Subject: Dial pressure gauge for heating, water and compressed air

We sell valves and manifolds to installers and want our own gauge to go with them: a round, dry dial gauge with its connection at the bottom, working without electricity. We expect to sell 200,000 a year, and the works cost should stay under €5.

It reads 0 to 1 MPa in steps of 0.02, legible from one metre, in nominal size 100 and accuracy class 1.6 to EN 837-1. Lines normally run at about 0.6 MPa. Plant tests take them briefly to a quarter above full scale, and the gauge must still read right afterwards. The media are air and water, the water up to 120 °C. The rooms are dry, at 5 to 50 °C, and IP40 is enough.

Our ports are M20 × 1.5 female. They seal on a flat washer, 2 mm thick, which lies on a seat 15 mm below the port's mouth, round an 8 mm passage; a 6 mm spigot on the gauge centres it. Ports stand 120 mm apart, and a gauge must screw in beside fitted neighbours. Front to back it may take 50 mm. Many hang on thin copper pipe, so keep it below 450 g. People lean on gauges: allow for 100 N pushing the top edge backwards.

Every two years each gauge is compared with a master, and both zero and span must be adjustable then. An inspector seals it with wire, and the front must not open until that wire is cut.

The maker is a general instrument works with moulding, machining, gear cutting, press, die-casting, heading, bending and paint shops. It buys in forgings, castings, glass, rubber, plastics, springs and fasteners.

The designer's answer:

**What moves the pointer**

Without electricity, the pressure itself has to move the pointer. I first look at a diaphragm. One of 40 mm diameter has 1,257 mm² of area, so at 1.25 MPa it pushes its clamping flanges apart with 1,570 N. That means a heavy bolted joint for a very short stroke. A curved flat-oval tube, closed at its end, needs no flange: pressure rounds the section and the curve opens. I choose this Bourdon tube.

It is hard phosphor bronze, 14 × 3 mm with a 0.5 mm wall, bent to 36 mm radius over 225 degrees. I estimate that its tip turns 5.5 degrees at 1 MPa with about 210 MPa in the wall; both figures are still to be tested. The tip moves as if hinged 51 mm from the eye that drives the linkage, so the eye rises 51 × 0.096 = 4.9 mm.

Two joints hold pressure, one at each end of the tube. Brazing would soften the hard bronze, so I solder with tin-silver, which melts near 221 °C, about 100 degrees above the hottest water. The end load is at most 14 × 3 × 1.25 = 52 N. A pressed brass cup laps the free end by 2.9 mm all round, and a milled slot in the socket takes the other end.

**From 5 millimetres to 270 degrees**

A 270 degree scale at 40.5 mm radius puts the 0.02 MPa marks 3.8 mm apart, which is clear at one metre. A link pulls the tail of a toothed sector at a 10 mm arm and turns it about 27 degrees; a 14-tooth pinion multiplies that by ten. Link and arm stand within 2 degrees of square at mid-scale, which keeps the scale even.

The teeth are module 0.3, which sets sector and pinion 23.1 mm apart. At module 0.4 they would be 30.8 mm apart and the 10 mm arm would reach 40.8 mm from the dial's centre, past the eye it has to meet, which is 38 mm out at rest.

Each of the link's two holes has 0.08 mm of play. At a 10 mm arm and tenfold gearing one of them alone gives 0.08 / 10 × 10 = 0.08 rad, or 4.6 degrees at the pointer: 1.7 percent of the scale, more than the class allows. A hairspring therefore holds every joint and tooth to one side. It is 0.1 × 0.6 mm bronze, about 340 mm long. Fitted half a turn wound, it gives 110,000 × 0.00005 × 3.14 / 340 = 0.05 N mm at zero, and more as pressure rises.

A pillar of the movement stands between the sector's fan and a horn on the sector. The fan meets it after 346 degrees of pointer travel, near 1.28 MPa, and the horn stops the sector the other way, so the teeth cannot leave mesh.

**Keeping the hand's push out of the reading**

The movement could hang on the case. But if the case shifts it by 0.1 mm against the tube's tip, the pointer moves 0.1 / 10 × 10 rad = 5.7 degrees, or 2 percent. So the socket carries tube, movement, dial and case, and the case only protects.

Above the stem the socket becomes a tongue 14 mm wide and 7.5 mm thick, with the movement in front and the case behind. A push of 100 N at the top edge acts 77 mm above the tongue's lower M3 hole. The section left there has a modulus of 11 × 7.5² / 6 = 103 mm³, so the stress is 75 MPa; drawn brass bar yields at 170 MPa or more.

The socket is turned from 21 mm free-cutting brass bar, just over the M20 thread. A 17 mm spanner square leaves flats 12.3 mm wide; a 19 mm one would leave only 8.9. The square starts 7 mm above the port's mouth.

**A housing that opens, but not unseen**

Mass and cost decide the case. Its skin is about 17,400 mm². In 0.8 mm steel that weighs 109 g; in cast zinc of 1.5 mm it would be 172 g and take the gauge to 453 g, before any bosses. Cast aluminium would pass on mass, but a press makes this shape faster at 200,000 a year. Stainless sheet would save the paint, but in dry rooms painted mild steel does the job with cheaper metal. The bezel is 0.5 mm steel, drawn and painted too.

A rolled-on bezel would be cheapest to close, but it could not come off undamaged every two years. Mine has a lanced hook in a slot of the case at nine o'clock and two radial screws. The lower screw is cross-drilled, and the inspector ties it to a lug on the case. With the other screw out, hook and sealed screw still hold the front.

Glass, soft foam gasket and a moulded ABS spacer fill the bezel. The stem passes an opening of 22.4 × 21.6 mm, which lets it tilt in at assembly and leaves at most 0.7 mm beside it.

**Setting zero and span**

The pointer's hub sits on a 1:12 taper, so zero is set by pulling it off and tapping it on again. I estimate 240 N to seat it. The back plate rests on the tongue there, bridging only a 4 mm screw hole. For span, a square-necked screw slides 2 mm either way in the sector's tail and is clamped by a nut from behind. The dial is clamped on the movement, so both settings are made against the gauge's own scale before casing.

**Making and assembling 200,000**

Plates, link, sector, dial, pointer and lug are blanked from strip, and the sector's teeth are hobbed from its reamed bore. Pinion, arbor and dial bush need concentric diameters and are turned. Pillars, rivet, span screw, stop pin, hub, collet and dial nut are short and mostly round, so they are cold-headed. The other screws, the washers and the span nut are bought; the sealing screw is a special head on a standard shank.

The tube is soldered into the socket and the end piece onto the tube, and the three are leak-tested. The movement is riveted up separately, screwed to the tongue and linked to the tip. Dial, nut and pointer follow, then calibration. The stem is tilted through the case, two screws go in from behind, and the filled bezel is hooked on and screwed shut.

**Check against the brief**

- Scale: marks met, 3.8 mm apart and 0.36 mm wide; at one metre the eye resolves about 0.3 mm. The figures and unit still have to be added to the dial's artwork.
- Nominal size 100: met, the bezel is 100 mm.
- Class 1.6: to be tested. The stop pin holds the pointer 2.5 degrees above true zero, so the first 0.01 MPa does not show. Warm bronze loses about 0.04 percent of its stiffness per degree, so the gauge reads 1.2 percent high at 50 °C, and up to 4 percent if the tube reaches 120 °C. The tube's temperature on hot water must be measured; too hot, it needs a syphon below the gauge.
- 1.25 MPa: to be tested. As drawn, the sector clears its stop by less than 0.2 mm, and the tube reaches an estimated 260 MPa. A tube strained beyond recovery scraps the gauge. The tolerances on the stop's gap must be added up, and the fan cut back on the pillar's side if they can close it. The usual 0.6 MPa puts about 126 MPa in the wall; endurance there is also untested.
- Water at 120 °C: below the solder's melting point; long-term strength of the seams is to be tested.
- IP40: met by the drawn gaps, 0.75 mm at most against a 1 mm probe, beside the seal lug's tenon. The case is vented, not watertight.
- Port: met, with M20 × 1.5, a flat face and a 6 mm spigot. The washer's top lies 13 mm down, and the thread is 16 mm long.
- Ports 120 mm apart: met. The gauge sweeps 57 mm from its stem as it turns, 13 mm short of a neighbour.
- Depth: met, 45 mm of 50.
- Mass: met, 390 g of 450.
- 100 N push: met in the socket; the thin case is to be tested.
- Adjustment and sealing: met. Zero needs the front off, and span needs the works out of the case.
- €5: not costed; materials, shop time and bought parts must be summed before release. Painted mild steel, blanked and headed movement parts and soldered joints serve it.

design.py (build123d, millimetres) builds the pieces and their assembly, and ends with product, the parts list, where each made piece names the folder of its shop programs. Its other words: bodies: what moves as one, the first standing still; joins: how the copies of a body hold; joints: a tree, each at 0 in the pose drawn; holds_by: the pair that keeps a setting, or hand, or load; stops: copies that meet at the end of a range; loops: pins that close a linkage; couples: gears, screws, belts and cables; springs: their two ends; order: each copy with the way it comes from, and how far; show: about six seconds of the product at work; stands: false if it is held, hung or bolted down; mounted: what a wall, door or bench holds; flexes: a piece that bends as the hinge; yearly: how many are made in a year; spec: the ratings, loads, sizes and flows of such a product; turn: leaves its place by turning.

FILE: design.py
"""Bourdon tube pressure gauge, 100 mm, 0 to 1 MPa, radial M20x1.5 stem."""
from math import acos, asin, atan2, cos, degrees, pi, radians, sin, sqrt, tan

from build123d import *


# Sizes ending in _W are depths from the back of the case; _Z are heights over the stem's tip.
# Angles run anticlockwise from three o'clock, seen from the front. Heads and beads are (diameter, height).
CENTRE_Z, DEPTH, STEM_W = 85, 45, 15.5
RUN, PRESS, END_PLAY, SOLDER_GAP, RIVET_GAP = 0.04, 0.03, 0.1, 0.1, 0.1

HEAD_R = 0.3  # on the edge of a cold-formed head
DRILL_POINT = 0.3  # of the diameter

# Housing
CASE_D, CASE_T, CASE_R, RIM_W = 98.5, 0.8, 3, 31.5
PAD_D, PAD_FOOT_D, PAD_W, PAD_R = 34, 70, 8, 2.5  # a cone stiffens the back round the socket's seat
STEM_HOLE, STEM_ANGLE = 22.6, -90
STEM_SLOT = (22.4, 21.6)  # long enough to tilt the stem through, too narrow for a 1 mm probe beside it (IP40)
BEZEL_D, BEZEL_T, BEZEL_R, BEZEL_H, OPENING_D = 100, 0.5, 2, 22, 89
SCREW_W, SCREW_ANGLES, SCREW_HEAD = 28, (90, -30), (4.2, 1.8)
SCREW_D, SCREW_PITCH, SCREW_L, SCREW_PILOT, SCREW_HOLE = 2.2, 0.8, 4.5, 1.7, 2.4  # ST2.2 sheet-metal screws (ISO 1478)
CAPSTAN_D, CAPSTAN_H, CAPSTAN_SLOT, WIRE_HOLE = 4.5, 3, 0.6, 1.2
HOOK_ANGLE, HOOK_H, HOOK_R, HOOK_WIDTH, HOOK_SLOT = 180, 1.2, 6, 2.5, (8, 3)  # the bezel's third hold
SEAL_ANGLE, SEAL_BASE, SEAL_H, SEAL_R = -42, 15, 4.5, 2.5
SEAL_W, SEAL_T, SEAL_EYE_H, SEAL_TENON, SEAL_HOLE, SEAL_HEAD = 19.5, 0.8, 1.6, 2, 2.3, (0.5, 3, 1.4)
WINDOW_D, WINDOW_T = 95, 2
GASKET_D, GASKET_BORE, GASKET_T, GASKET_SQUEEZE = 95.6, 90, 3, 1  # soft foam, shut by some 11 N
WINDOW_W = DEPTH - BEZEL_T - WINDOW_T
GASKET_W = WINDOW_W - GASKET_T + GASKET_SQUEEZE
SPACER_BORES, SPACER_WALL, DRAFT = (86.5, 89.5), 1.1, 1
SPACER_D, LIP_BORE, LIP_H, DIAL_GAP = 98.6, 96, 3.3, 0.5
SLOT_W = SCREW_W + END_PLAY + (HOOK_WIDTH - HOOK_SLOT[1]) / 2
CASE_HOLES = [(SEAL_HOLE, SEAL_ANGLE, SEAL_W + SEAL_T / 2), *((SCREW_PILOT, angle, SCREW_W) for angle in SCREW_ANGLES)]
BEZEL_HOLES = [(SCREW_HOLE, angle, SCREW_W - DEPTH) for angle in SCREW_ANGLES]

# Dial and pointer
DIAL_W = 32.6
DIAL_D, DIAL_T = 93, 0.6
SCALE_R, ZERO_ANGLE, SWEEP, DIVISIONS, TICK_WIDTH, TICK_DEPTH = 40.5, 225, 270, 50, 0.36, 0.18
TICK_L, HALF_TICK_L, BOLD_L, BOLD_LINES, ZERO_BAND_L = 4.4, 6.4, 4.2, (-0.5, -0.25, 0, 0.25, 0.5), 5.5
POINTER_W, POINTER_T, REST_ANGLE = 36, 0.4, 222.5
REACH, BLADE_ROOT, BLADE_TIP, BOSS_D = 39.5, 3.2, 0.6, 8.5
TAIL_L, TAIL_FLANK, TAIL_R = 18, [(0, BLADE_ROOT / 2), (-11.5, 3.5), (-17, 6.2)], 1.2
HUB_D, HUB_T, HUB_SINK = 6.8, 0.8, 2
PIN_R, PIN_D, PIN_L, PIN_TIP_R, PIN_COLLAR = 32.5, 1.5, 6.5, 0.6, (2.8, 0.8)
HUB_SHANK, HUB_BEAD, HUB_PIPE, HUB_L, HUB_LAND = 4, (4.8, 0.4), 2.5, 2.5, 1.5
PIN_SHANK, PIN_BEAD, PIN_TAIL = 2.1, (2.9, 0.3), 2.8

# Socket: M20x1.5 (ISO 261) gauge connection with a centring spigot (EN 837-1)
BAR_D, SOCKET_L = 21, 89
BORE_D, BORE_Z = 4.2, 48.5
CROSS_HOLE_D, CROSS_HOLE_L = 2, 2.5
SPIGOT_D, SPIGOT_L, THREAD_D, THREAD_PITCH, THREAD_Z = 6, 2.5, 20, 1.5, 18.5
RELIEF_D, COLLAR_Z, SQUARE, SQUARE_Z, SQUARE_L = 17.8, 20.5, 17, 22.5, 12
THREAD_CHAMFER, EDGE_CHAMFER = 1, 0.3
BLOCK_Z, BLOCK_WIDTH, TONGUE_Z = 38, 14, 53.5
MOUNT_D, MOUNT_L, MOUNT_HOLE, MOUNT_HEAD, MOUNT_PITCH = 3, 6, 3.2, (5.6, 2.4), 14  # movement screws
FIX_D, FIX_L, FIX_HOLE, FIX_HEAD, FIX_PITCH = 4, 8, 4.3, (8, 3.1), 20  # case screws
WASHERS = {2: (2.2, 5, 0.5), 3: (3.2, 7, 0.5), 4: (4.3, 12, 1)}  # bore, outside and thickness by thread

# Hard-drawn flat-oval tube (at 1 MPa its arc opens by 5.5 degrees, with 210 MPa in the wall) and end piece
TUBE_R, TUBE_DEPTH, TUBE_WIDTH, TUBE_WALL, TUBE_EDGE_R = 36, 3, 14, 0.5, 1.45
TUBE_W, ROOT_ANGLE, TUBE_ARC, TUBE_LEAD = 16.5, 255, 225, 7
CAP_T, CAP_H, CAP_FLOOR_R, CAP_R = 0.5, 4, 1, 0.6
LUG_WIDTH, LUG_L, LUG_HEEL = 6, 4.6, 8.5

# Movement: x runs from the pinion to the sector's arbor
MODULE, PINION_TEETH, SECTOR_TEETH, SHIFT, BACKLASH = 0.3, 14, 140, 0.3, 0.02
MOVEMENT_ANGLE, PLATE_W, PLATE_T, PLATE_GAP, PLATE_EDGE = -15, 15.5, 1, 13, 4
PILLARS, PILLAR_D, TENON_D, TENON_HEAD = [(-11, 0), (18, -9)], 4, 2.5, (3.6, 0.6)
PIVOT_D, SEAT_D, NOSE_D, ARBOR_D, PINION_L = 2, 3, 1.5, 4.5, 2.4
NOSE_TAPER, NOSE_GRIP = 1 / 12, 0.01  # zero is set by pulling the hub and tapping it on again
ARBOR_NECK, ARBOR_BEAD = 2.6, (3.7, 0.3)
BUSH_D, BUSH_PITCH, BUSH_L, BUSH_COLLAR, BUSH_CHAMFER = 5, 0.5, 5.2, 9, 0.3  # M5x0.5 (ISO 261)
BUSH_BOSS, BUSH_BEAD, BUSH_RELIEF = (3.6, 0.5), (5.8, 0.3), (3, 3.5)
RING_D, RING_FLATS, RING_T, RING_SINK, FINGER_WIDTH, FINGER_SLOT = 8, 7, 1.8, 5.6, 5, 1
SECTOR_T, SECTOR_GAPS, SECTOR_BOSS, ARM, ARM_WIDTH, SPAN_RANGE, SPAN_SLOT = 1, 22, 8, 10, 6, 4, 6.6
HORN_ANGLE, HORN_L, HORN_WIDTH = 280, 10.5, 2.5
LINK_W, LINK_T, LINK_L, LINK_WIDTH, LINK_EYE, LINK_HOLE = 26, 0.6, 19, 2.5, 6, 3.5
SHOULDER, STUD_HEAD, STUD_D, RIVET_HEAD = (3.42, 0.8), (5, 1.2), 2, (3, 0.6)
STUD_PITCH, STUD_L, STUD_NECK, NUT_FLATS, NUT_H = 0.4, 3.5, 0.7, 4, 1.6
COLLET_D, COLLET_L, COLLET_SLIT = 5.5, 2, 0.4
HAIR_T, HAIR_WIDTH, HAIR_PITCH, HAIR_HALF_TURNS, HAIR_PRELOAD = 0.1, 0.6, 0.65, 17, 180
TANG_L, TANG_R = 0.8, 0.5

# The tip's eye rises 4.9 mm for 1 MPa: 27 degrees at the sector, 270 at the pointer
RATIO = SECTOR_TEETH / PINION_TEETH
CENTRES = MODULE * (PINION_TEETH + SECTOR_TEETH) / 2
PINION_D = MODULE * (PINION_TEETH + 2 + 2 * SHIFT)
SECTOR_R = MODULE * (SECTOR_TEETH + 2 - 2 * SHIFT) / 2
FAN_HALF = (SECTOR_GAPS + 0.4) * 180 / SECTOR_TEETH
BEARINGS = [(0, 0), (CENTRES, 0)]
BACK_W = PLATE_W + PLATE_T
FRONT_W = BACK_W + PLATE_GAP
SECTOR_W = LINK_W - SECTOR_T
COLLET_W = SECTOR_W + (SECTOR_T + PINION_L) / 2
HAIR_W = COLLET_W + COLLET_L - HAIR_WIDTH
TUBE_SEAT = (TUBE_DEPTH + 2 * SOLDER_GAP, TUBE_WIDTH + 2 * SOLDER_GAP, TUBE_EDGE_R + SOLDER_GAP)
CAP_GAP = CAP_FLOOR_R - sqrt(CAP_FLOOR_R**2 - (CAP_FLOOR_R - SOLDER_GAP) ** 2)
MOUNTS = [(0, side * MOUNT_PITCH / 2 - FIX_PITCH) for side in (-1, 1)]
FIXINGS = [(0, -FIX_PITCH), (0, 0)]
HUB_BORES = [NOSE_D + NOSE_TAPER * (POINTER_T + HUB_T + depth) for depth in (HUB_L, HUB_L - HUB_LAND)]
ON_BASE = (Align.CENTER, Align.CENTER, Align.MIN)

# Turned shafts, from the back: steps of (diameter, depth at which it ends), then a cone of (end diameter, length)
SHAFT_CHAMFER = 0.1
PINION_NOSE = (NOSE_D + NOSE_GRIP, (PIVOT_D - RUN - NOSE_D - NOSE_GRIP) / NOSE_TAPER)
ARBOR_NOSE = (PIVOT_D - RUN - 2 * SHAFT_CHAMFER, SHAFT_CHAMFER)
PINION_STEPS = [(PIVOT_D - RUN, BACK_W + END_PLAY), (SEAT_D, COLLET_W - PINION_L), (PINION_D, COLLET_W),
                (SEAT_D + PRESS, FRONT_W - BUSH_BOSS[1] - END_PLAY), (PIVOT_D - RUN, POINTER_W + POINTER_T + HUB_T - PINION_NOSE[1])]
ARBOR_STEPS = [(PIVOT_D - RUN, BACK_W + END_PLAY), (ARBOR_D, SECTOR_W), (SEAT_D + PRESS, LINK_W),
               (ARBOR_BEAD[0], LINK_W + ARBOR_BEAD[1]), (ARBOR_NECK, FRONT_W - END_PLAY), (PIVOT_D - RUN, FRONT_W + PLATE_T + END_PLAY)]

# Hairspring: a tang in the collet's slit, half turns that grow, then a hook soldered round the first pillar
HAIR_EYE_R, HAIR_EYE_ARC = (PILLAR_D + RUN + HAIR_T) / 2, 180
HAIR_START_R = COLLET_D / 2 + TANG_R
HAIR_RADII = [HAIR_START_R + n * HAIR_PITCH / 2 for n in range(HAIR_HALF_TURNS)]
HAIR_RADII.append((HAIR_RADII[-1] - PILLARS[0][0] - HAIR_EYE_R) / 2)
TANG = (TANG_L - COLLET_D / 2, TANG_R, 0)
SLIT_ANGLE = MOVEMENT_ANGLE + degrees((TANG_R + (COLLET_SLIT - HAIR_T) / 2) / (-COLLET_D / 2))


def polar(radius, angle, z=0):
    return Vector(radius, 0, z).rotate(Axis.Z, angle)


def bearing(start, end):
    return degrees(atan2(end.Y - start.Y, end.X - start.X))


def elbow(pivot, arm, far):
    """The angle at a pivot between a far point and an arm whose end is one link from that point."""
    span = (far - pivot).length
    return degrees(acos((arm**2 + span**2 - LINK_L**2) / (2 * arm * span)))


# The linkage at rest. The tube's tip swings about the centroid of its arc, the pole.
FACE = Location((0, STEM_W, CENTRE_Z), (90, 0, 0))
MOVEMENT = Rot(Z=MOVEMENT_ANGLE)
ROOT = Rot(Z=ROOT_ANGLE) * Pos(TUBE_R, TUBE_LEAD) * Rot(X=90)
TIP = Rot(Z=ROOT_ANGLE - TUBE_ARC) * Pos(TUBE_R, -TUBE_LEAD) * Rot(-90, 0, 180)
CAP = TIP * Pos(Z=-CAP_GAP - CAP_T)
SEAT = FACE * Pos(Z=TUBE_W) * ROOT
POLE = polar(TUBE_R * sin(radians(TUBE_ARC / 2)) / radians(TUBE_ARC / 2), ROOT_ANGLE - TUBE_ARC / 2)
EYE = (CAP * Pos(Z=-LUG_L)).position
ARBOR = polar(CENTRES, MOVEMENT_ANGLE)
SECTOR_ANGLE = bearing(ARBOR, EYE) - elbow(ARBOR, ARM, EYE)
CRANK = ARBOR + polar(ARM, SECTOR_ANGLE)
PINION_ANGLE = MOVEMENT_ANGLE + 180 / PINION_TEETH - RATIO * (SECTOR_ANGLE - MOVEMENT_ANGLE)
PIN_SIDE = (BLADE_ROOT + (BLADE_TIP - BLADE_ROOT) * PIN_R / REACH + PIN_D) / 2
STOP = Vector(PIN_R, PIN_SIDE).rotate(Axis.Z, REST_ANGLE)
HELD_OFF = ZERO_ANGLE - REST_ANGLE  # the stop pin keeps the pointer just above true zero
BUFFER = Vector(PILLARS[1]) - Vector(BEARINGS[1])  # near 1.3 MPa the sector's fan meets the second pillar
OVERRUN = RATIO * (bearing(BUFFER, Vector()) - degrees(asin(PILLAR_D / 2 / BUFFER.length)) - FAN_HALF + MOVEMENT_ANGLE - SECTOR_ANGLE)


def tip_swing(turn):
    """The angle through which the tube's tip swings to turn the pointer so far off its pin."""
    crank = ARBOR + polar(ARM, SECTOR_ANGLE + turn / RATIO)
    return bearing(POLE, crank) + elbow(POLE, (EYE - POLE).length, crank) - bearing(POLE, EYE)


def rod(diameter, length, z=0, mode=Mode.ADD):
    """A round feature on the Z axis of the piece being built, from z upward."""
    with Locations((0, 0, z)):
        Cylinder(diameter / 2, length, align=ON_BASE, mode=mode)


def blind_hole(diameter, length):
    """A drilled hole up the Z axis of the piece being built."""
    rod(diameter, length, mode=Mode.SUBTRACT)
    with Locations((0, 0, length)):
        Cone(diameter / 2, 0, DRILL_POINT * diameter, align=ON_BASE, mode=Mode.SUBTRACT)


def pierce_wall(holes):
    """Radial holes through the wall of the case or bezel being built."""
    for diameter, angle, depth in holes:
        with Locations(Rot(Z=angle) * Pos(DIAL_D / 2, 0, depth) * Rot(Y=90)):
            rod(diameter, BEZEL_D - DIAL_D, mode=Mode.SUBTRACT)


def tooth_gap(teeth, shift):
    """The gap between two 20 degree involute teeth, on the X axis."""
    pressure, pitch_r = radians(20), MODULE * teeth / 2
    base, root, tip = pitch_r * cos(pressure), pitch_r + MODULE * (shift - 1.25), pitch_r + MODULE * (shift + 1.1)
    at_base = (MODULE * (pi / 2 - 2 * shift * tan(pressure)) + BACKLASH) / (2 * pitch_r) - tan(pressure) + pressure
    flank, start = [], max(root, base)
    for r in (start, (start + tip) / 2, tip):
        roll = acos(base / r)
        flank.append(polar(r, degrees(at_base + tan(roll) - roll)))
    with BuildSketch() as gap:
        with BuildLine():
            ThreePointArc(flank)
            Line(flank[-1], (tip + MODULE, 0))
            foot = flank[0].normalized() * root
            if root < base:
                Line(foot, flank[0])
            mirror(about=Plane.XZ)
            Line(foot, (foot.X, -foot.Y))
        make_face()
    return gap.sketch


def scale_grooves():
    """The scale's V grooves; in bold ticks and the zero band they overlap, and hold the ink as one bar."""
    inner = SCALE_R - TICK_L
    lines = [(Rot(Z=REST_ANGLE) * Pos(inner - TICK_WIDTH * 2 + side, ZERO_BAND_L / 2) * Rot(Z=90), ZERO_BAND_L) for side in BOLD_LINES]
    lines.append((Rot(Z=REST_ANGLE) * Pos(X=SCALE_R), TICK_L))
    for n in range(1, DIVISIONS + 1):
        turn = Rot(Z=ZERO_ANGLE - n * SWEEP / DIVISIONS)
        lines.append((turn * Pos(X=SCALE_R), {0: TICK_L + BOLD_L, 5: HALF_TICK_L}.get(n % 10, TICK_L)))
        if n % 10 == 0:
            lines += [(turn * Pos(inner, side), BOLD_L) for side in BOLD_LINES if side]
    with BuildPart() as grooves:
        for start, length in lines:
            with BuildSketch(Plane(start * Pos(Z=DIAL_T) * Plane.YZ.location)):
                Polygon((0, -TICK_DEPTH), (TICK_WIDTH / 2, 0), (-TICK_WIDTH / 2, 0), align=None)
            extrude(amount=-length)
    return grooves.part


def make_socket():
    with BuildPart() as socket:
        rod(THREAD_D, THREAD_Z - SPIGOT_L, SPIGOT_L)
        chamfer(socket.edges().filter_by(GeomType.CIRCLE), THREAD_CHAMFER)
        rod(SPIGOT_D, SPIGOT_L)
        chamfer(socket.edges().sort_by(Axis.Z)[0], EDGE_CHAMFER)
        rod(RELIEF_D, COLLAR_Z - THREAD_Z, THREAD_Z)
        rod(BAR_D, SOCKET_L - COLLAR_Z, COLLAR_Z)
        with BuildSketch(Plane.XY.offset(SQUARE_Z)):
            Circle(BAR_D)
            Rectangle(SQUARE, SQUARE, rotation=45, mode=Mode.SUBTRACT)
        extrude(amount=SQUARE_L, mode=Mode.SUBTRACT)
        # A flat tongue carries the case behind and the movement in front, as far as the pinion
        with BuildSketch(Plane.XY.offset(BLOCK_Z)):
            Circle(BAR_D)
            with Locations((0, STEM_W - PAD_W - BAR_D / 2)):
                Rectangle(BLOCK_WIDTH, BAR_D, mode=Mode.SUBTRACT)
        extrude(amount=SOCKET_L, mode=Mode.SUBTRACT)
        with Locations((0, STEM_W - PLATE_W - BAR_D / 2, TONGUE_Z)):
            Box(BAR_D, BAR_D, SOCKET_L, align=ON_BASE, mode=Mode.SUBTRACT)
        with Locations(FACE), Locations(*FIXINGS):
            Hole(FIX_D / 2)
        with Locations(FACE), Locations(*MOUNTS):
            Hole(MOUNT_D / 2)
        # Tube seat and the passage to it
        with BuildSketch(Plane(SEAT)):
            RectangleRounded(*TUBE_SEAT)
        extrude(amount=BAR_D, mode=Mode.SUBTRACT)
        blind_hole(BORE_D, BORE_Z)
        with Locations(SEAT * Pos(Y=STEM_W - TUBE_W) * Rot(X=180)):
            blind_hole(CROSS_HOLE_D, CROSS_HOLE_L)
    return socket.part


def make_bourdon_tube():
    with BuildPart() as tube:
        with BuildLine():
            arc = CenterArc((0, 0), TUBE_R, ROOT_ANGLE, -TUBE_ARC)
            Line(ROOT.position, arc @ 0)
            Line(arc @ 1, TIP.position)
        with BuildSketch(Plane(ROOT)):
            RectangleRounded(TUBE_DEPTH, TUBE_WIDTH, TUBE_EDGE_R)
            offset(amount=-TUBE_WALL, mode=Mode.SUBTRACT)
        sweep()
    return tube.part


def cap_form(wall):
    """All that lies under the end piece's inner face (wall = 0) or its outer face (wall = CAP_T)."""
    top, floor, front = CAP_H - wall, CAP_T - wall, LINK_W - TUBE_W - wall
    with BuildPart() as form:
        with Locations((0, front, top)):
            Box(TUBE_R, TUBE_R, TUBE_R, align=(Align.CENTER, Align.MAX, Align.MAX))
        with BuildSketch(Plane.XY.offset(floor)):
            RectangleRounded(*TUBE_SEAT)
            if wall:
                offset(amount=wall)
        extrude(amount=CAP_H, mode=Mode.SUBTRACT)
        fillet(form.edges().filter_by_position(Axis.Z, floor - RUN, floor + RUN), CAP_FLOOR_R + wall)
        flange = form.faces().sort_by(Axis.Z)[-1]
        fillet([*flange.inner_wires()[0].edges(), flange.edges().sort_by(Axis.Y)[-1]], CAP_R + CAP_T - wall)
    return form.part


def make_end_piece():
    """A strip with a drawn cup that laps the tube's tip all round and seats it on its corner radius; the end is bent to a lug."""
    inner, outer = cap_form(0), cap_form(CAP_T)
    with BuildPart() as cap:
        with BuildSketch(Plane.XZ.offset(LUG_HEEL)):
            SlotCenterToCenter(2 * LUG_L, LUG_WIDTH, rotation=90)
            with Locations((0, -LUG_L)):
                Circle((STUD_D + RIVET_GAP) / 2, mode=Mode.SUBTRACT)
        extrude(amount=TUBE_W - LINK_W - LUG_HEEL)
        add(inner, mode=Mode.INTERSECT)
        add(outer, mode=Mode.SUBTRACT)
    return cap.part


def make_link():
    with BuildPart() as link:
        with BuildSketch() as outline:
            Rectangle(LINK_L, LINK_WIDTH, align=(Align.MIN, Align.CENTER))
            with Locations((0, 0), (LINK_L, 0)):
                Circle(LINK_EYE / 2)
            fillet([v for v in outline.vertices() if abs(v.Y) > 1], 1)
        extrude(amount=LINK_T)
        with Locations((0, 0), (LINK_L, 0)):
            Hole(LINK_HOLE / 2)
    return link.part


def make_link_rivet():
    with BuildPart() as rivet:
        rod(*SHOULDER)
        rod(*STUD_HEAD, SHOULDER[1])
        fillet(rivet.edges().sort_by(Axis.Z)[-1], HEAD_R)
        rod(STUD_D, CAP_T, -CAP_T)
        rod(*RIVET_HEAD, -CAP_T - RIVET_HEAD[1])
    return rivet.part


def make_span_screw():
    """The link swings on its shoulder. Its square neck slides in the sector's slot, so a nut driver from behind sets the span."""
    with BuildPart() as screw:
        rod(*SHOULDER)
        rod(*STUD_HEAD, SHOULDER[1])
        fillet(screw.edges().sort_by(Axis.Z)[-1], HEAD_R)
        rod(STUD_D, STUD_L, -STUD_L)
        with Locations((0, 0, -STUD_NECK)):
            Box(STUD_D, STUD_D, STUD_NECK, align=ON_BASE)
    return screw.part


def make_back_plate():
    screws = [Vector(p).rotate(Axis.Z, -MOVEMENT_ANGLE) for p in MOUNTS]
    with BuildPart() as plate:
        with BuildSketch():
            Polygon(PILLARS[0], screws[0], PILLARS[1], BEARINGS[1], align=None)
            offset(amount=PLATE_EDGE)
        extrude(amount=PLATE_T)
        for places, diameter in ((BEARINGS, PIVOT_D), (PILLARS, TENON_D + RIVET_GAP), (screws, MOUNT_HOLE)):
            with Locations(*places):
                Hole(diameter / 2)
    return plate.part


def make_front_plate():
    """Its slotted finger takes the stop pin's tail, and so keys the dial."""
    finger = bearing(Vector(), STOP) - MOVEMENT_ANGLE
    with BuildPart() as plate:
        with BuildSketch() as outline:
            Polygon(*PILLARS, BEARINGS[1], align=None)
            offset(amount=PLATE_EDGE)
            with PolarLocations(STOP.length / 2, 1, finger):
                SlotCenterToCenter(STOP.length + FINGER_SLOT, FINGER_WIDTH)
            fillet(outline.vertices().sort_by_distance((0, 0))[:2], PLATE_T)
            with PolarLocations(STOP.length, 1, finger):
                SlotCenterToCenter(FINGER_SLOT, PIN_D + RIVET_GAP, mode=Mode.SUBTRACT)
        extrude(amount=PLATE_T)
        for places, diameter in ((BEARINGS[:1], BUSH_D), (BEARINGS[1:], PIVOT_D), (PILLARS, TENON_D + RIVET_GAP)):
            with Locations(*places):
                Hole(diameter / 2)
    return plate.part


def make_dial_bush():
    """The pinion's front bearing, pressed and staked into the front plate; the dial is centred and clamped on it."""
    with BuildPart() as bush:
        rod(BUSH_D, BUSH_L)
        chamfer(bush.edges().sort_by(Axis.Z)[-1], BUSH_CHAMFER)
        rod(BUSH_D + PRESS, PLATE_T)
        rod(BUSH_COLLAR, DIAL_W - DIAL_T - FRONT_W - PLATE_T, PLATE_T)
        rod(*BUSH_BEAD, -BUSH_BEAD[1])
        rod(*BUSH_BOSS, -BUSH_BOSS[1])
        Hole(PIVOT_D / 2)
        with Locations(Location((0, 0, BUSH_L), (180, 0, 0))):
            blind_hole(*BUSH_RELIEF)
    return bush.part


def make_dial_nut():
    """A thin ring nut with two flats, under the pointer's boss; its countersink clears the thread's run-out."""
    with BuildPart() as nut:
        rod(RING_D, RING_T)
        Box(RING_D + 1, RING_FLATS, RING_T, align=ON_BASE, mode=Mode.INTERSECT)
        with Locations(Rot(X=180)):
            CounterSinkHole(BUSH_D / 2, RING_SINK / 2, counter_sink_angle=90)
    return nut.part


def sector_blank():
    """The fan points along -X, the slotted tail along +X. Fan and horn straddle a pillar, so the teeth cannot leave mesh."""
    with BuildPart() as blank:
        with BuildSketch() as outline:
            with BuildLine():
                rim = CenterArc((0, 0), SECTOR_R, 180 - FAN_HALF, 2 * FAN_HALF)
                Polyline(rim @ 1, (0, 0), rim @ 0)
            make_face()
            Circle(SECTOR_BOSS / 2)
            with Locations(((ARM + SPAN_RANGE / 2) / 2, 0)):
                SlotCenterToCenter(ARM + SPAN_RANGE / 2, ARM_WIDTH)
            with PolarLocations(HORN_L / 2, 1, HORN_ANGLE):
                SlotCenterToCenter(HORN_L, HORN_WIDTH)
            fillet([v for v in outline.vertices() if v.X < -ARM or Vector(v).length < ARM], SECTOR_T / 2)
            with Locations((ARM, 0)):
                RectangleRounded(SPAN_SLOT, STUD_D + RIVET_GAP, SECTOR_T / 2, mode=Mode.SUBTRACT)
        extrude(amount=SECTOR_T)
        Hole(SEAT_D / 2)
    return blank.part


def make_sector():
    blank, gap, pitch = sector_blank(), tooth_gap(SECTOR_TEETH, -SHIFT), 360 / SECTOR_TEETH
    with BuildPart() as sector:
        add(blank)
        with BuildSketch(), PolarLocations(0, SECTOR_GAPS, 180 - pitch * (SECTOR_GAPS - 1) / 2, pitch * SECTOR_GAPS):
            add(gap)
        extrude(amount=SECTOR_T, mode=Mode.SUBTRACT)
    return sector.part


def stepped_shaft(steps, nose):
    """A shaft that starts at the back plate's rear face."""
    with BuildPart() as shaft:
        start = PLATE_W
        for diameter, end in steps:
            rod(diameter, end - start, start - PLATE_W)
            if end == steps[-2][1]:
                chamfer(shaft.edges().sort_by(Axis.Z)[-1], SHAFT_CHAMFER)
            start = end
        chamfer(shaft.edges().sort_by(Axis.Z)[0], SHAFT_CHAMFER)
        with Locations((0, 0, end - PLATE_W)):
            Cone(diameter / 2, nose[0] / 2, nose[1], align=ON_BASE)
    return shaft.part


def make_arbor():
    return stepped_shaft(ARBOR_STEPS, ARBOR_NOSE)


def make_pinion():
    blank, gap = stepped_shaft(PINION_STEPS, PINION_NOSE), tooth_gap(PINION_TEETH, SHIFT)
    with BuildPart() as pinion:
        add(blank)
        with BuildSketch(Plane.XY.offset(COLLET_W - PLATE_W)), PolarLocations(0, PINION_TEETH, 180 / PINION_TEETH):
            add(gap)
        extrude(amount=-PINION_L, mode=Mode.SUBTRACT)
    return pinion.part


def make_pillar():
    with BuildPart() as pillar:
        rod(PILLAR_D, PLATE_GAP)
        rod(TENON_D, PLATE_GAP + 2 * PLATE_T, -PLATE_T)
        rod(*TENON_HEAD, PLATE_GAP + PLATE_T)
        rod(*TENON_HEAD, -PLATE_T - TENON_HEAD[1])
    return pillar.part


def make_collet():
    """A split ring that springs onto the pinion's seat; the hairspring's tang is soldered in the slit."""
    with BuildPart() as collet:
        rod(COLLET_D, COLLET_L)
        Hole(SEAT_D / 2)
        with Locations((-COLLET_D / 2, 0)):
            Box(COLLET_D, COLLET_SLIT, COLLET_L, align=ON_BASE, mode=Mode.SUBTRACT)
    return collet.part


def make_hairspring():
    """Rising pressure winds it tighter; it is fitted with half a turn of preload."""
    with BuildPart() as spring:
        with BuildLine():
            coil = PolarLine(TANG, TANG_L, 180)
            coil = JernArc(coil @ 1, coil % 1, TANG_R, 90)
            for radius in HAIR_RADII:
                coil = JernArc(coil @ 1, coil % 1, radius, 180)
            JernArc(coil @ 1, coil % 1, HAIR_EYE_R, -HAIR_EYE_ARC)
        with BuildSketch(Plane(TANG, (0, 1, 0), (-1, 0, 0))):
            Rectangle(HAIR_T, HAIR_WIDTH)
        sweep()
    return spring.part


def case_form(height):
    """The case's outside."""
    with BuildPart() as form:
        rod(CASE_D, height)
        fillet(form.edges().sort_by(Axis.Z)[0], CASE_R)
        with Locations((0, -FIX_PITCH / 2)):
            Cone(PAD_FOOT_D / 2, PAD_D / 2, PAD_W - CASE_T, align=ON_BASE, mode=Mode.SUBTRACT)
        fillet(form.edges(Select.LAST).filter_by(GeomType.CIRCLE), PAD_R)
    return form.part


def make_case():
    with BuildPart() as case:
        add(case_form(RIM_W))
        offset(amount=-CASE_T, openings=case.faces().sort_by(Axis.Z)[-1])
        with Locations(*FIXINGS):
            Hole(FIX_HOLE / 2)
        pierce_wall(CASE_HOLES)
        with BuildSketch(Plane.YZ.rotated((0, 0, STEM_ANGLE)).offset(DIAL_D / 2)), Locations((0, STEM_W)):
            SlotOverall(*STEM_SLOT, rotation=90)
        extrude(amount=CASE_D, mode=Mode.SUBTRACT)
        with BuildSketch(Plane.YZ.rotated((0, 0, HOOK_ANGLE))), Locations((0, SLOT_W)):
            RectangleRounded(*HOOK_SLOT, CASE_T / 2)
        extrude(amount=CASE_D, mode=Mode.SUBTRACT)
    return case.part


def bezel_form(height):
    """The bezel's outside: its front face lies on z = 0, the skirt below."""
    with BuildPart() as form:
        rod(BEZEL_D, height, -height)
        fillet(form.edges().sort_by(Axis.Z)[-1], BEZEL_R)
    return form.part


def drawn_bezel():
    with BuildPart() as bezel:
        add(bezel_form(BEZEL_H))
        offset(amount=-BEZEL_T, openings=bezel.faces().sort_by(Axis.Z)[0])
        Hole(OPENING_D / 2)
        pierce_wall([*BEZEL_HOLES, (STEM_HOLE, STEM_ANGLE, STEM_W - DEPTH)])
    return bezel.part


def make_bezel():
    """A strap lanced inward from the skirt hooks into the case's slot; the bezel swings shut on it."""
    drawn, punch = drawn_bezel(), polar(BEZEL_D / 2 - HOOK_H + HOOK_R, HOOK_ANGLE)
    rear = SCREW_W - DEPTH - HOOK_WIDTH / 2
    with BuildPart() as bezel:
        add(drawn)
        with BuildSketch(Plane.XY.offset(rear)):
            with Locations(punch):
                Circle(HOOK_R + BEZEL_T)
            Circle(BEZEL_D / 2, mode=Mode.INTERSECT)
        extrude(amount=HOOK_WIDTH)
        with Locations(punch):
            rod(2 * HOOK_R, HOOK_WIDTH, rear, Mode.SUBTRACT)
    return bezel.part


def make_window():
    with BuildPart() as window:
        rod(WINDOW_D, WINDOW_T)
    return window.part


def make_gasket():
    with BuildPart() as gasket:
        rod(GASKET_D, GASKET_T)  # at its free thickness, though glass and spacer squeeze it by a third
        Hole(GASKET_BORE / 2)
    return gasket.part


def make_spacer():
    """A channel ring: the outer wall stands on the case's rim, the lip seats gasket and glass, the inner wall clears the dial."""
    high, low = GASKET_W - RIM_W, DIAL_W + DIAL_GAP - RIM_W
    outer, lip, foot, top = (d / 2 for d in (SPACER_D, LIP_BORE, *SPACER_BORES))
    wall, lean = SPACER_WALL, tan(radians(DRAFT))
    with BuildPart() as spacer:
        with BuildSketch(Plane.XZ) as section:
            Polygon((foot, low), (foot + wall, low), (top + wall, high - wall), (outer - wall - high * lean, high - wall),
                    (outer - wall, 0), (outer, 0), (outer - (high + LIP_H) * lean, high + LIP_H),
                    (lip + LIP_H * lean, high + LIP_H), (lip, high), (top, high), align=None)
            corners = section.vertices().group_by(Axis.Y)
            fillet([*corners[2], *corners[3], corners[4].sort_by(Axis.X)[-1]], wall / 2)
        revolve()
        with PolarLocations(GASKET_D / 2 - END_PLAY, 1, HOOK_ANGLE):  # the bezel's hook passes here
            Box(2 * wall, HOOK_SLOT[0], high + LIP_H, align=(Align.MIN, Align.CENTER, Align.MIN), mode=Mode.SUBTRACT)
    return spacer.part


def make_dial():
    with BuildPart() as dial:
        rod(DIAL_D, DIAL_T)
        Hole((BUSH_D + RIVET_GAP) / 2)
        with Locations(STOP):
            Hole((PIN_SHANK + RIVET_GAP) / 2)
        add(scale_grooves(), mode=Mode.SUBTRACT)
    return dial.part


def make_stop_pin():
    with BuildPart() as pin:
        rod(PIN_D, PIN_TAIL + DIAL_T + PIN_L, -DIAL_T - PIN_TAIL)
        fillet(pin.edges().sort_by(Axis.Z)[-1], PIN_TIP_R)
        rod(*PIN_COLLAR)
        rod(PIN_SHANK, DIAL_T, -DIAL_T)
        rod(*PIN_BEAD, -DIAL_T - PIN_BEAD[1])
    return pin.part


def make_pointer():
    with BuildPart() as pointer:
        with BuildSketch() as outline:
            with BuildLine():
                flank = ThreePointArc(TAIL_FLANK)
                Line(flank @ 0, (REACH, BLADE_TIP / 2))
                mirror(about=Plane.XZ)
                Line((REACH, BLADE_TIP / 2), (REACH, -BLADE_TIP / 2))
                x, y = TAIL_FLANK[-1]
                ThreePointArc((x, y), (-TAIL_L, 0), (x, -y))
            make_face()
            fillet(outline.vertices().group_by(Axis.X)[0], TAIL_R)
            Circle(BOSS_D / 2)
        extrude(amount=POINTER_T)
        Hole((HUB_SHANK + RIVET_GAP) / 2)
    return pointer.part


def make_hub():
    """The pointer lies on z = 0, between the flange and a staked bead. Only the thin pipe grips the taper: 240 N seats it."""
    with BuildPart() as hub:
        rod(HUB_D, HUB_T, POINTER_T)
        fillet(hub.edges().sort_by(Axis.Z)[-1], HEAD_R)
        rod(HUB_SHANK, POINTER_T)
        rod(*HUB_BEAD, -HUB_BEAD[1])
        rod(HUB_PIPE, HUB_L, -HUB_L)
        with Locations((0, 0, POINTER_T + HUB_T)):
            CounterSinkHole(HUB_BORES[1] / 2, HUB_SINK / 2, counter_sink_angle=90)
        with Locations((0, 0, -HUB_L)):
            Cone(HUB_BORES[0] / 2, HUB_BORES[1] / 2, HUB_LAND, align=ON_BASE, mode=Mode.SUBTRACT)
    return hub.part


def lug_blank(tenon):
    """The seal lug's hollow foot sits on the case's wall at x = 0, and keeps it from turning on its tenon."""
    with BuildPart() as lug:
        with BuildSketch() as outline:
            Polygon((-CASE_T, -SEAL_BASE / 2), (SEAL_H, 0), (-CASE_T, SEAL_BASE / 2), align=None)
            fillet(outline.vertices().sort_by(Axis.X)[-1], SEAL_R)
            with Locations((-CASE_D / 2, 0)):
                Circle(CASE_D / 2, mode=Mode.SUBTRACT)
            fillet(outline.vertices().group_by(Axis.X)[0], HEAD_R)
            Rectangle(2 * tenon, SEAL_TENON)
        extrude(amount=SEAL_T)
        with Locations((SEAL_EYE_H, 0)):
            Hole(WIRE_HOLE / 2)
    return lug.part


def make_seal_lug():
    """The inspector's wire and seal tie the sealing screw to its eye; the tenon is staked inside the case."""
    blank = lug_blank(CASE_T + SEAL_HEAD[0])
    with BuildPart() as lug:
        add(blank)
        with Locations((-CASE_T - SEAL_HEAD[0] / 2, 0, SEAL_T / 2)):
            Box(*SEAL_HEAD)
    return lug.part


def pan_screw(diameter, length, head_d, head_h):
    """A pan-head screw with a cross recess."""
    with BuildPart() as screw:
        rod(head_d, head_h)
        fillet(screw.edges().sort_by(Axis.Z)[-1], 0.6 * head_h)
        rod(diameter, length, -length)
        with Locations((0, 0, head_h)), PolarLocations(0, 2, 0, 180):
            Box(diameter, diameter / 5, head_h, mode=Mode.SUBTRACT)
    return screw.part


def make_mount_screw():
    return pan_screw(MOUNT_D, MOUNT_L, *MOUNT_HEAD)


def make_case_screw():
    return pan_screw(FIX_D, FIX_L, *FIX_HEAD)


def make_washer(size):
    bore, outside, thickness = WASHERS[size]
    with BuildPart() as washer:
        rod(outside, thickness)  # wave washers are drawn flat
        Hole(bore / 2)
    return washer.part


def make_bezel_screw():
    return pan_screw(SCREW_D, SCREW_L, *SCREW_HEAD)


def make_sealing_screw():
    """A slotted capstan screw, cross-drilled for the inspector's wire."""
    with BuildPart() as screw:
        rod(CAPSTAN_D, CAPSTAN_H)
        fillet(screw.edges().sort_by(Axis.Z)[-1], 0.6)
        rod(SCREW_D, SCREW_L, -SCREW_L)
        chamfer(screw.edges().sort_by(Axis.Z)[0], SCREW_PITCH)
        with Locations((0, 0, CAPSTAN_H)):
            Box(CAPSTAN_SLOT, CAPSTAN_D, 2 * CAPSTAN_SLOT, mode=Mode.SUBTRACT)
        with Locations(Location((0, 0, CAPSTAN_H / 2), (0, 90, 0))):
            Hole(WIRE_HOLE / 2)
    return screw.part


def make_span_nut():
    """ISO 4032 M2."""
    with BuildPart() as nut:
        with BuildSketch():
            RegularPolygon(NUT_FLATS / 2, 6, major_radius=False)
        extrude(amount=NUT_H)
        Hole(STUD_D / 2)
    return nut.part


def place(depth, at=(0, 0), angle=0):
    """A place parallel to the dial, its Z toward the viewer."""
    return FACE * Pos(Z=depth) * Pos(Vector(at)) * Rot(Z=angle)


def on_bezel(angle):
    return place(SCREW_W, angle=angle) * Pos(X=BEZEL_D / 2) * Rot(Y=90)


def point(depth, at=(0, 0)):
    return list(place(depth, at).position)


def way(location):
    return list(location.z_axis.direction)

if __name__ == "__main__":
    pillar, mount_screw, case_screw = make_pillar(), make_mount_screw(), make_case_screw()
    nut_w, mount_w, fix_w = SECTOR_W - WASHERS[STUD_D][2], BACK_W + WASHERS[MOUNT_D][2], PAD_W - CASE_T - WASHERS[FIX_D][2]
    assembly = Compound(children=[
        Location() * make_socket(),  # Socket-1
        place(TUBE_W) * make_bourdon_tube(),  # Bourdon tube-1
        place(TUBE_W) * CAP * make_end_piece(),  # End piece-1
        place(LINK_W + END_PLAY, CRANK, bearing(CRANK, EYE)) * make_link(),  # Link-1
        place(LINK_W, EYE) * make_link_rivet(),  # Link rivet-1
        place(LINK_W, CRANK, SECTOR_ANGLE) * make_span_screw(),  # Span screw-1
        place(nut_w, CRANK) * make_washer(STUD_D),  # Span washer-1
        place(nut_w, CRANK) * Rot(X=180) * make_span_nut(),  # Span nut-1
        place(PLATE_W) * MOVEMENT * make_back_plate(),  # Back plate-1
        place(FRONT_W) * MOVEMENT * make_front_plate(),  # Front plate-1
        place(FRONT_W) * make_dial_bush(),  # Dial bush-1
        *[place(BACK_W) * MOVEMENT * Pos(p) * pillar for p in PILLARS],  # Pillar
        *[place(BACK_W, p) * make_washer(MOUNT_D) for p in MOUNTS],  # Movement washer
        *[place(mount_w, p) * mount_screw for p in MOUNTS],  # Movement screw
        place(PLATE_W, ARBOR) * make_arbor(),  # Arbor-1
        place(SECTOR_W, ARBOR, SECTOR_ANGLE) * make_sector(),  # Sector-1
        place(PLATE_W, angle=PINION_ANGLE) * make_pinion(),  # Pinion-1
        place(COLLET_W, angle=SLIT_ANGLE) * make_collet(),  # Collet-1
        place(HAIR_W) * MOVEMENT * make_hairspring(),  # Hairspring-1
        place(0) * make_case(),  # Case-1
        *[place(fix_w, p) * make_washer(FIX_D) for p in FIXINGS],  # Case washer
        *[place(fix_w, p) * Rot(X=180) * case_screw for p in FIXINGS],  # Case screw
        place(DIAL_W - DIAL_T) * make_dial(),  # Dial-1
        place(DIAL_W) * make_dial_nut(),  # Dial nut-1
        place(DIAL_W, STOP) * make_stop_pin(),  # Stop pin-1
        place(POINTER_W, angle=REST_ANGLE) * make_pointer(),  # Pointer-1
        place(POINTER_W) * make_hub(),  # Hub-1
        place(RIM_W) * make_spacer(),  # Spacer-1
        place(WINDOW_W) * make_window(),  # Window-1
        place(GASKET_W - GASKET_SQUEEZE / 2) * make_gasket(),  # Gasket-1
        place(DEPTH) * make_bezel(),  # Bezel-1
        on_bezel(SCREW_ANGLES[0]) * make_bezel_screw(),  # Bezel screw-1
        on_bezel(SCREW_ANGLES[1]) * make_sealing_screw(),  # Sealing screw-1
        place(SEAL_W, polar(CASE_D / 2, SEAL_ANGLE), SEAL_ANGLE) * make_seal_lug(),  # Seal lug-1
    ])

BLACK = "#2e2c2b paint"
FRONT, REAR = [0, -1, 0], [0, 1, 0]
CASE_TILT, BEZEL_TILT = 17, 8  # the stem is tilted through its hole, the bezel swung on its hook


def put(*copies, side=FRONT, travel=30):
    return {"put": list(copies), "from": side, "travel": travel}


def made(folder, material="brass C260", finish="brass", **words):
    return {"folder": folder, "material": material, "finish": finish, **words}


def thread(diameter, pitch, start, end, male=True):
    return [{"male": male, "d": diameter, "pitch": pitch, "from": [0, 0, start], "to": [0, 0, end]}]


product = {
    "name": "Radial Bourdon tube pressure gauge, 100 mm, 0 to 1 MPa",
    "yearly": 200000,
    "pieces": {
        "Socket": made("socket", "brass C360", threads=thread(THREAD_D, THREAD_PITCH, SPIGOT_L, THREAD_Z)),
        "Bourdon tube": made("bourdon_tube", "phosphor bronze", "bronze", flexible=True),  # in hard temper, as is the hairspring
        "End piece": made("end_piece"),
        "Link": made("link"),
        "Link rivet": made("link_rivet", set=True),
        "Span screw": made("span_screw"),
        "Back plate": made("back_plate"),
        "Front plate": made("front_plate"),
        "Dial bush": made("dial_bush", set=True, threads=thread(BUSH_D, BUSH_PITCH, DIAL_W - FRONT_W, BUSH_L)),
        "Dial nut": made("dial_nut", finish=BLACK, threads=thread(BUSH_D, BUSH_PITCH, 0, RING_T, male=False)),
        "Pillar": made("pillar", set=True),
        "Arbor": made("arbor", set=True),
        "Sector": made("sector"),
        "Pinion": made("pinion", "brass C360"),
        "Collet": made("collet"),
        "Hairspring": made("hairspring", "phosphor bronze", "bronze", flexible=True),
        "Case": made("case", "steel DC01", BLACK),
        "Dial": made("dial", "aluminium 5052-H32", "white paint", inside="black paint"),  # the black is ink in the ticks
        "Stop pin": made("stop_pin", set=True),
        "Pointer": made("pointer", "aluminium 5052-H32", BLACK),
        "Hub": made("hub", set=True),
        "Spacer": made("spacer", "ABS", "white plastic"),
        "Window": made("window", "soda-lime glass", "clear"),
        "Gasket": made("gasket", "foam", "white foam"),  # soft EPDM foam
        "Bezel": made("bezel", "steel DC01", BLACK),
        "Seal lug": made("seal_lug", "steel DC01", BLACK, set=True),
        "Span nut": {"bought": "ISO4032 M2"},
        "Movement screw": {"bought": "ISO7045 M3x6"},
        "Case screw": {"bought": "ISO7045 M4x8"},
        "Span washer": {"bought": "DIN137 M2"},
        "Movement washer": {"bought": "DIN137 M3"},
        "Case washer": {"bought": "large washer ISO 7093 M4", "material": "steel", "finish": "zinc steel"},
        "Bezel screw": {"bought": "TAPPING 2.2x4.5"},
        "Sealing screw": {"bought": "self-tapping capstan sealing screw ST2.2x4.5, yellow zinc plated", "material": "steel", "finish": "brass",
                          "threads": thread(SCREW_D, -SCREW_PITCH, 0, -SCREW_L)},
    },
    "bodies": {
        "frame": ["Socket-1"],
        "tip": ["End piece-1", "Link rivet-1"],
        "link": ["Link-1"],
        # With its nut loosened the span screw slides 2 mm either way; here it is clamped as calibrated
        "sector": ["Sector-1", "Arbor-1", "Span screw-1", "Span washer-1", "Span nut-1"],
        "pointer": ["Pinion-1", "Collet-1", "Hub-1", "Pointer-1"],
    },
    "joins": [
        ["Bourdon tube-1", "Socket-1", "solder"], ["End piece-1", "Bourdon tube-1", "solder"],  # tin-silver
        ["Hairspring-1", "Pillar-1", "solder"],  # its tang is soldered too, in the collet of the pointer's body
        ["Link rivet-1", "End piece-1", "stake"], ["Stop pin-1", "Dial-1", "stake"], ["Hub-1", "Pointer-1", "stake"],
        *[[f"Pillar-{n}", f"{plate} plate-1", "stake"] for n in (1, 2) for plate in ("Back", "Front")],
        ["Arbor-1", "Sector-1", "stake"], ["Dial bush-1", "Front plate-1", "stake"],  # pressed in first
        ["Pinion-1", "Collet-1", "press"],  # the split ring grips by its own spring
        ["Pinion-1", "Hub-1", "press"],  # a self-holding taper that a puller frees
        ["Seal lug-1", "Case-1", "stake"],
    ],
    "joints": [
        # There is no pivot here: the whole tube uncoils, and its tip moves as if hinged at the pole
        {"name": "pressure", "type": "hinge", "on": "frame", "moves": "tip", "at": point(TUBE_W, POLE), "axis": FRONT,
         "range": [0, tip_swing(OVERRUN)], "flexes": "Bourdon tube-1", "holds_by": "load"},
        {"name": "link", "type": "hinge", "on": "tip", "moves": "link", "at": point(LINK_W, EYE), "axis": FRONT},
        {"name": "sector", "type": "hinge", "on": "frame", "moves": "sector", "at": point(LINK_W, ARBOR), "axis": FRONT,
         "range": [0, OVERRUN / RATIO], "holds_by": "load"},
        {"name": "pointer", "type": "hinge", "on": "frame", "moves": "pointer", "at": point(LINK_W), "axis": REAR,
         "range": [0, OVERRUN], "holds_by": "load"},
    ],
    "loops": [{"between": ["link", "sector"], "at": point(LINK_W, CRANK), "axis": FRONT}],
    "couples": [{"follows": "pointer", "drive": "sector", "ratio": RATIO, "between": ["Pinion-1", "Sector-1"]}],
    "stops": [{"joint": "pointer", "at": 0, "between": ["Pointer-1", "Stop pin-1"]},
              {"joint": "sector", "at": OVERRUN / RATIO, "between": ["Sector-1", "Pillar-2"]}],
    "springs": [{"copy": "Hairspring-1",
                 "from": ["frame", point(HAIR_W, (MOVEMENT * Pos(X=PILLARS[0][0] - HAIR_EYE_R)).position)],
                 "to": ["pointer", point(HAIR_W, (MOVEMENT * Pos(TANG)).position)]},
                {"copy": "Bourdon tube-1", "from": ["frame", point(TUBE_W, ROOT.position)], "to": ["tip", point(TUBE_W, TIP.position)]}],
    "order": [
        {"put": ["Socket-1"]},
        put("Bourdon tube-1", side=way(SEAT), travel=12),
        put("End piece-1", side=way(FACE * TIP * Rot(X=180)), travel=8),
        {"group": "movement", "steps": [
            {"put": ["Back plate-1"]}, put("Pillar-1", "Pillar-2"),
            {"group": "sector", "steps": [{"put": ["Arbor-1"]}, put("Sector-1")]}, put("@sector"),
            {"group": "pinion", "steps": [{"put": ["Pinion-1"]}, put("Collet-1"), put("Hairspring-1")]}, put("@pinion"),
            {"group": "front", "steps": [{"put": ["Front plate-1"]}, put("Dial bush-1")]},
            put("@front")]},  # the hairspring is wound half a turn before the teeth mesh
        put("@movement"), put("Movement washer-1", "Movement washer-2"), put("Movement screw-1", "Movement screw-2"),
        put("Link-1"), put("Link rivet-1"), put("Span screw-1"), put("Span washer-1", side=REAR), put("Span nut-1", side=REAR),
        {"group": "dial", "steps": [{"put": ["Dial-1"]}, put("Stop pin-1")]}, put("@dial"), put("Dial nut-1"),
        {"group": "pointer", "steps": [{"put": ["Pointer-1"]}, put("Hub-1")]}, put("@pointer"),
        # Zero and span are now set against the gauge's own scale; casing leaves them alone
        {"group": "case", "steps": [{"put": ["Case-1"]}, put("Seal lug-1", side=way(on_bezel(SEAL_ANGLE)))]},
        {"put": ["@case"], "turn": {"at": [0, 0, CENTRE_Z - CASE_D / 2 + CASE_T / 2], "axis": [1, 0, 0], "angle": -CASE_TILT},
         "path": [[0, 0, -42], [0, 60, 0]]},
        put("Case washer-1", "Case washer-2", side=REAR), put("Case screw-1", "Case screw-2", side=REAR),
        {"group": "bezel", "steps": [{"put": ["Spacer-1"]}, put("Gasket-1"), put("Window-1"), put("Bezel-1")]},
        {"put": ["@bezel"], "turn": {"at": point(SCREW_W - HOOK_SLOT[1], polar(CASE_D / 2, HOOK_ANGLE)),
                                     "axis": way(on_bezel(HOOK_ANGLE + 90)), "angle": BEZEL_TILT},
         "path": [[CASE_T * c for c in way(on_bezel(HOOK_ANGLE))], [0, -30, 0]]},
        put("Bezel screw-1", side=way(on_bezel(SCREW_ANGLES[0]))),
        put("Sealing screw-1", side=way(on_bezel(SCREW_ANGLES[1]))),
    ],
    "show": [{"move": {"pressure": tip_swing(max(0, mpa * SWEEP - HELD_OFF))}, "seconds": seconds}
             for mpa, seconds in ((0.6, 1.5), (0.5, 0.8), (1, 1.7), (0, 2))],
    "stands": False,
    "mounted": ["Socket-1"],
    "spec": {
        "size": [BEZEL_D, DEPTH, 137], "bar": 10, "ip": 40, "grams": 390,
        "range_c": [-50, 150],  # of the fluid; the air round the case may reach only 60
        "mates": [["Socket-1", "M20x1.5"]],
        "wetted": ["Socket-1", "Bourdon tube-1", "End piece-1"], "meets": ["water", "air"],  # two solder seams are wetted too
        "loads": [{"in": "Bourdon tube-1", "bar": 12.5},
                  {"on": "Case-1", "newtons": 100, "way": REAR, "at": point(RIM_W, (0, CASE_D / 2))}],  # a hand on the top edge
        # Nothing flows out: the passage ends blind in the tube's tip
        "flows": [{"of": "water", "bar": 10, "in": [0, 0, 1], "out": point(TUBE_W, (TIP * Pos(Z=2)).position)}],
        "work": [{"drive": "pressure", "by": "fluid", "out": "pointer", "travel": OVERRUN}],  # to the overload stop; the scale takes 270
    },
}
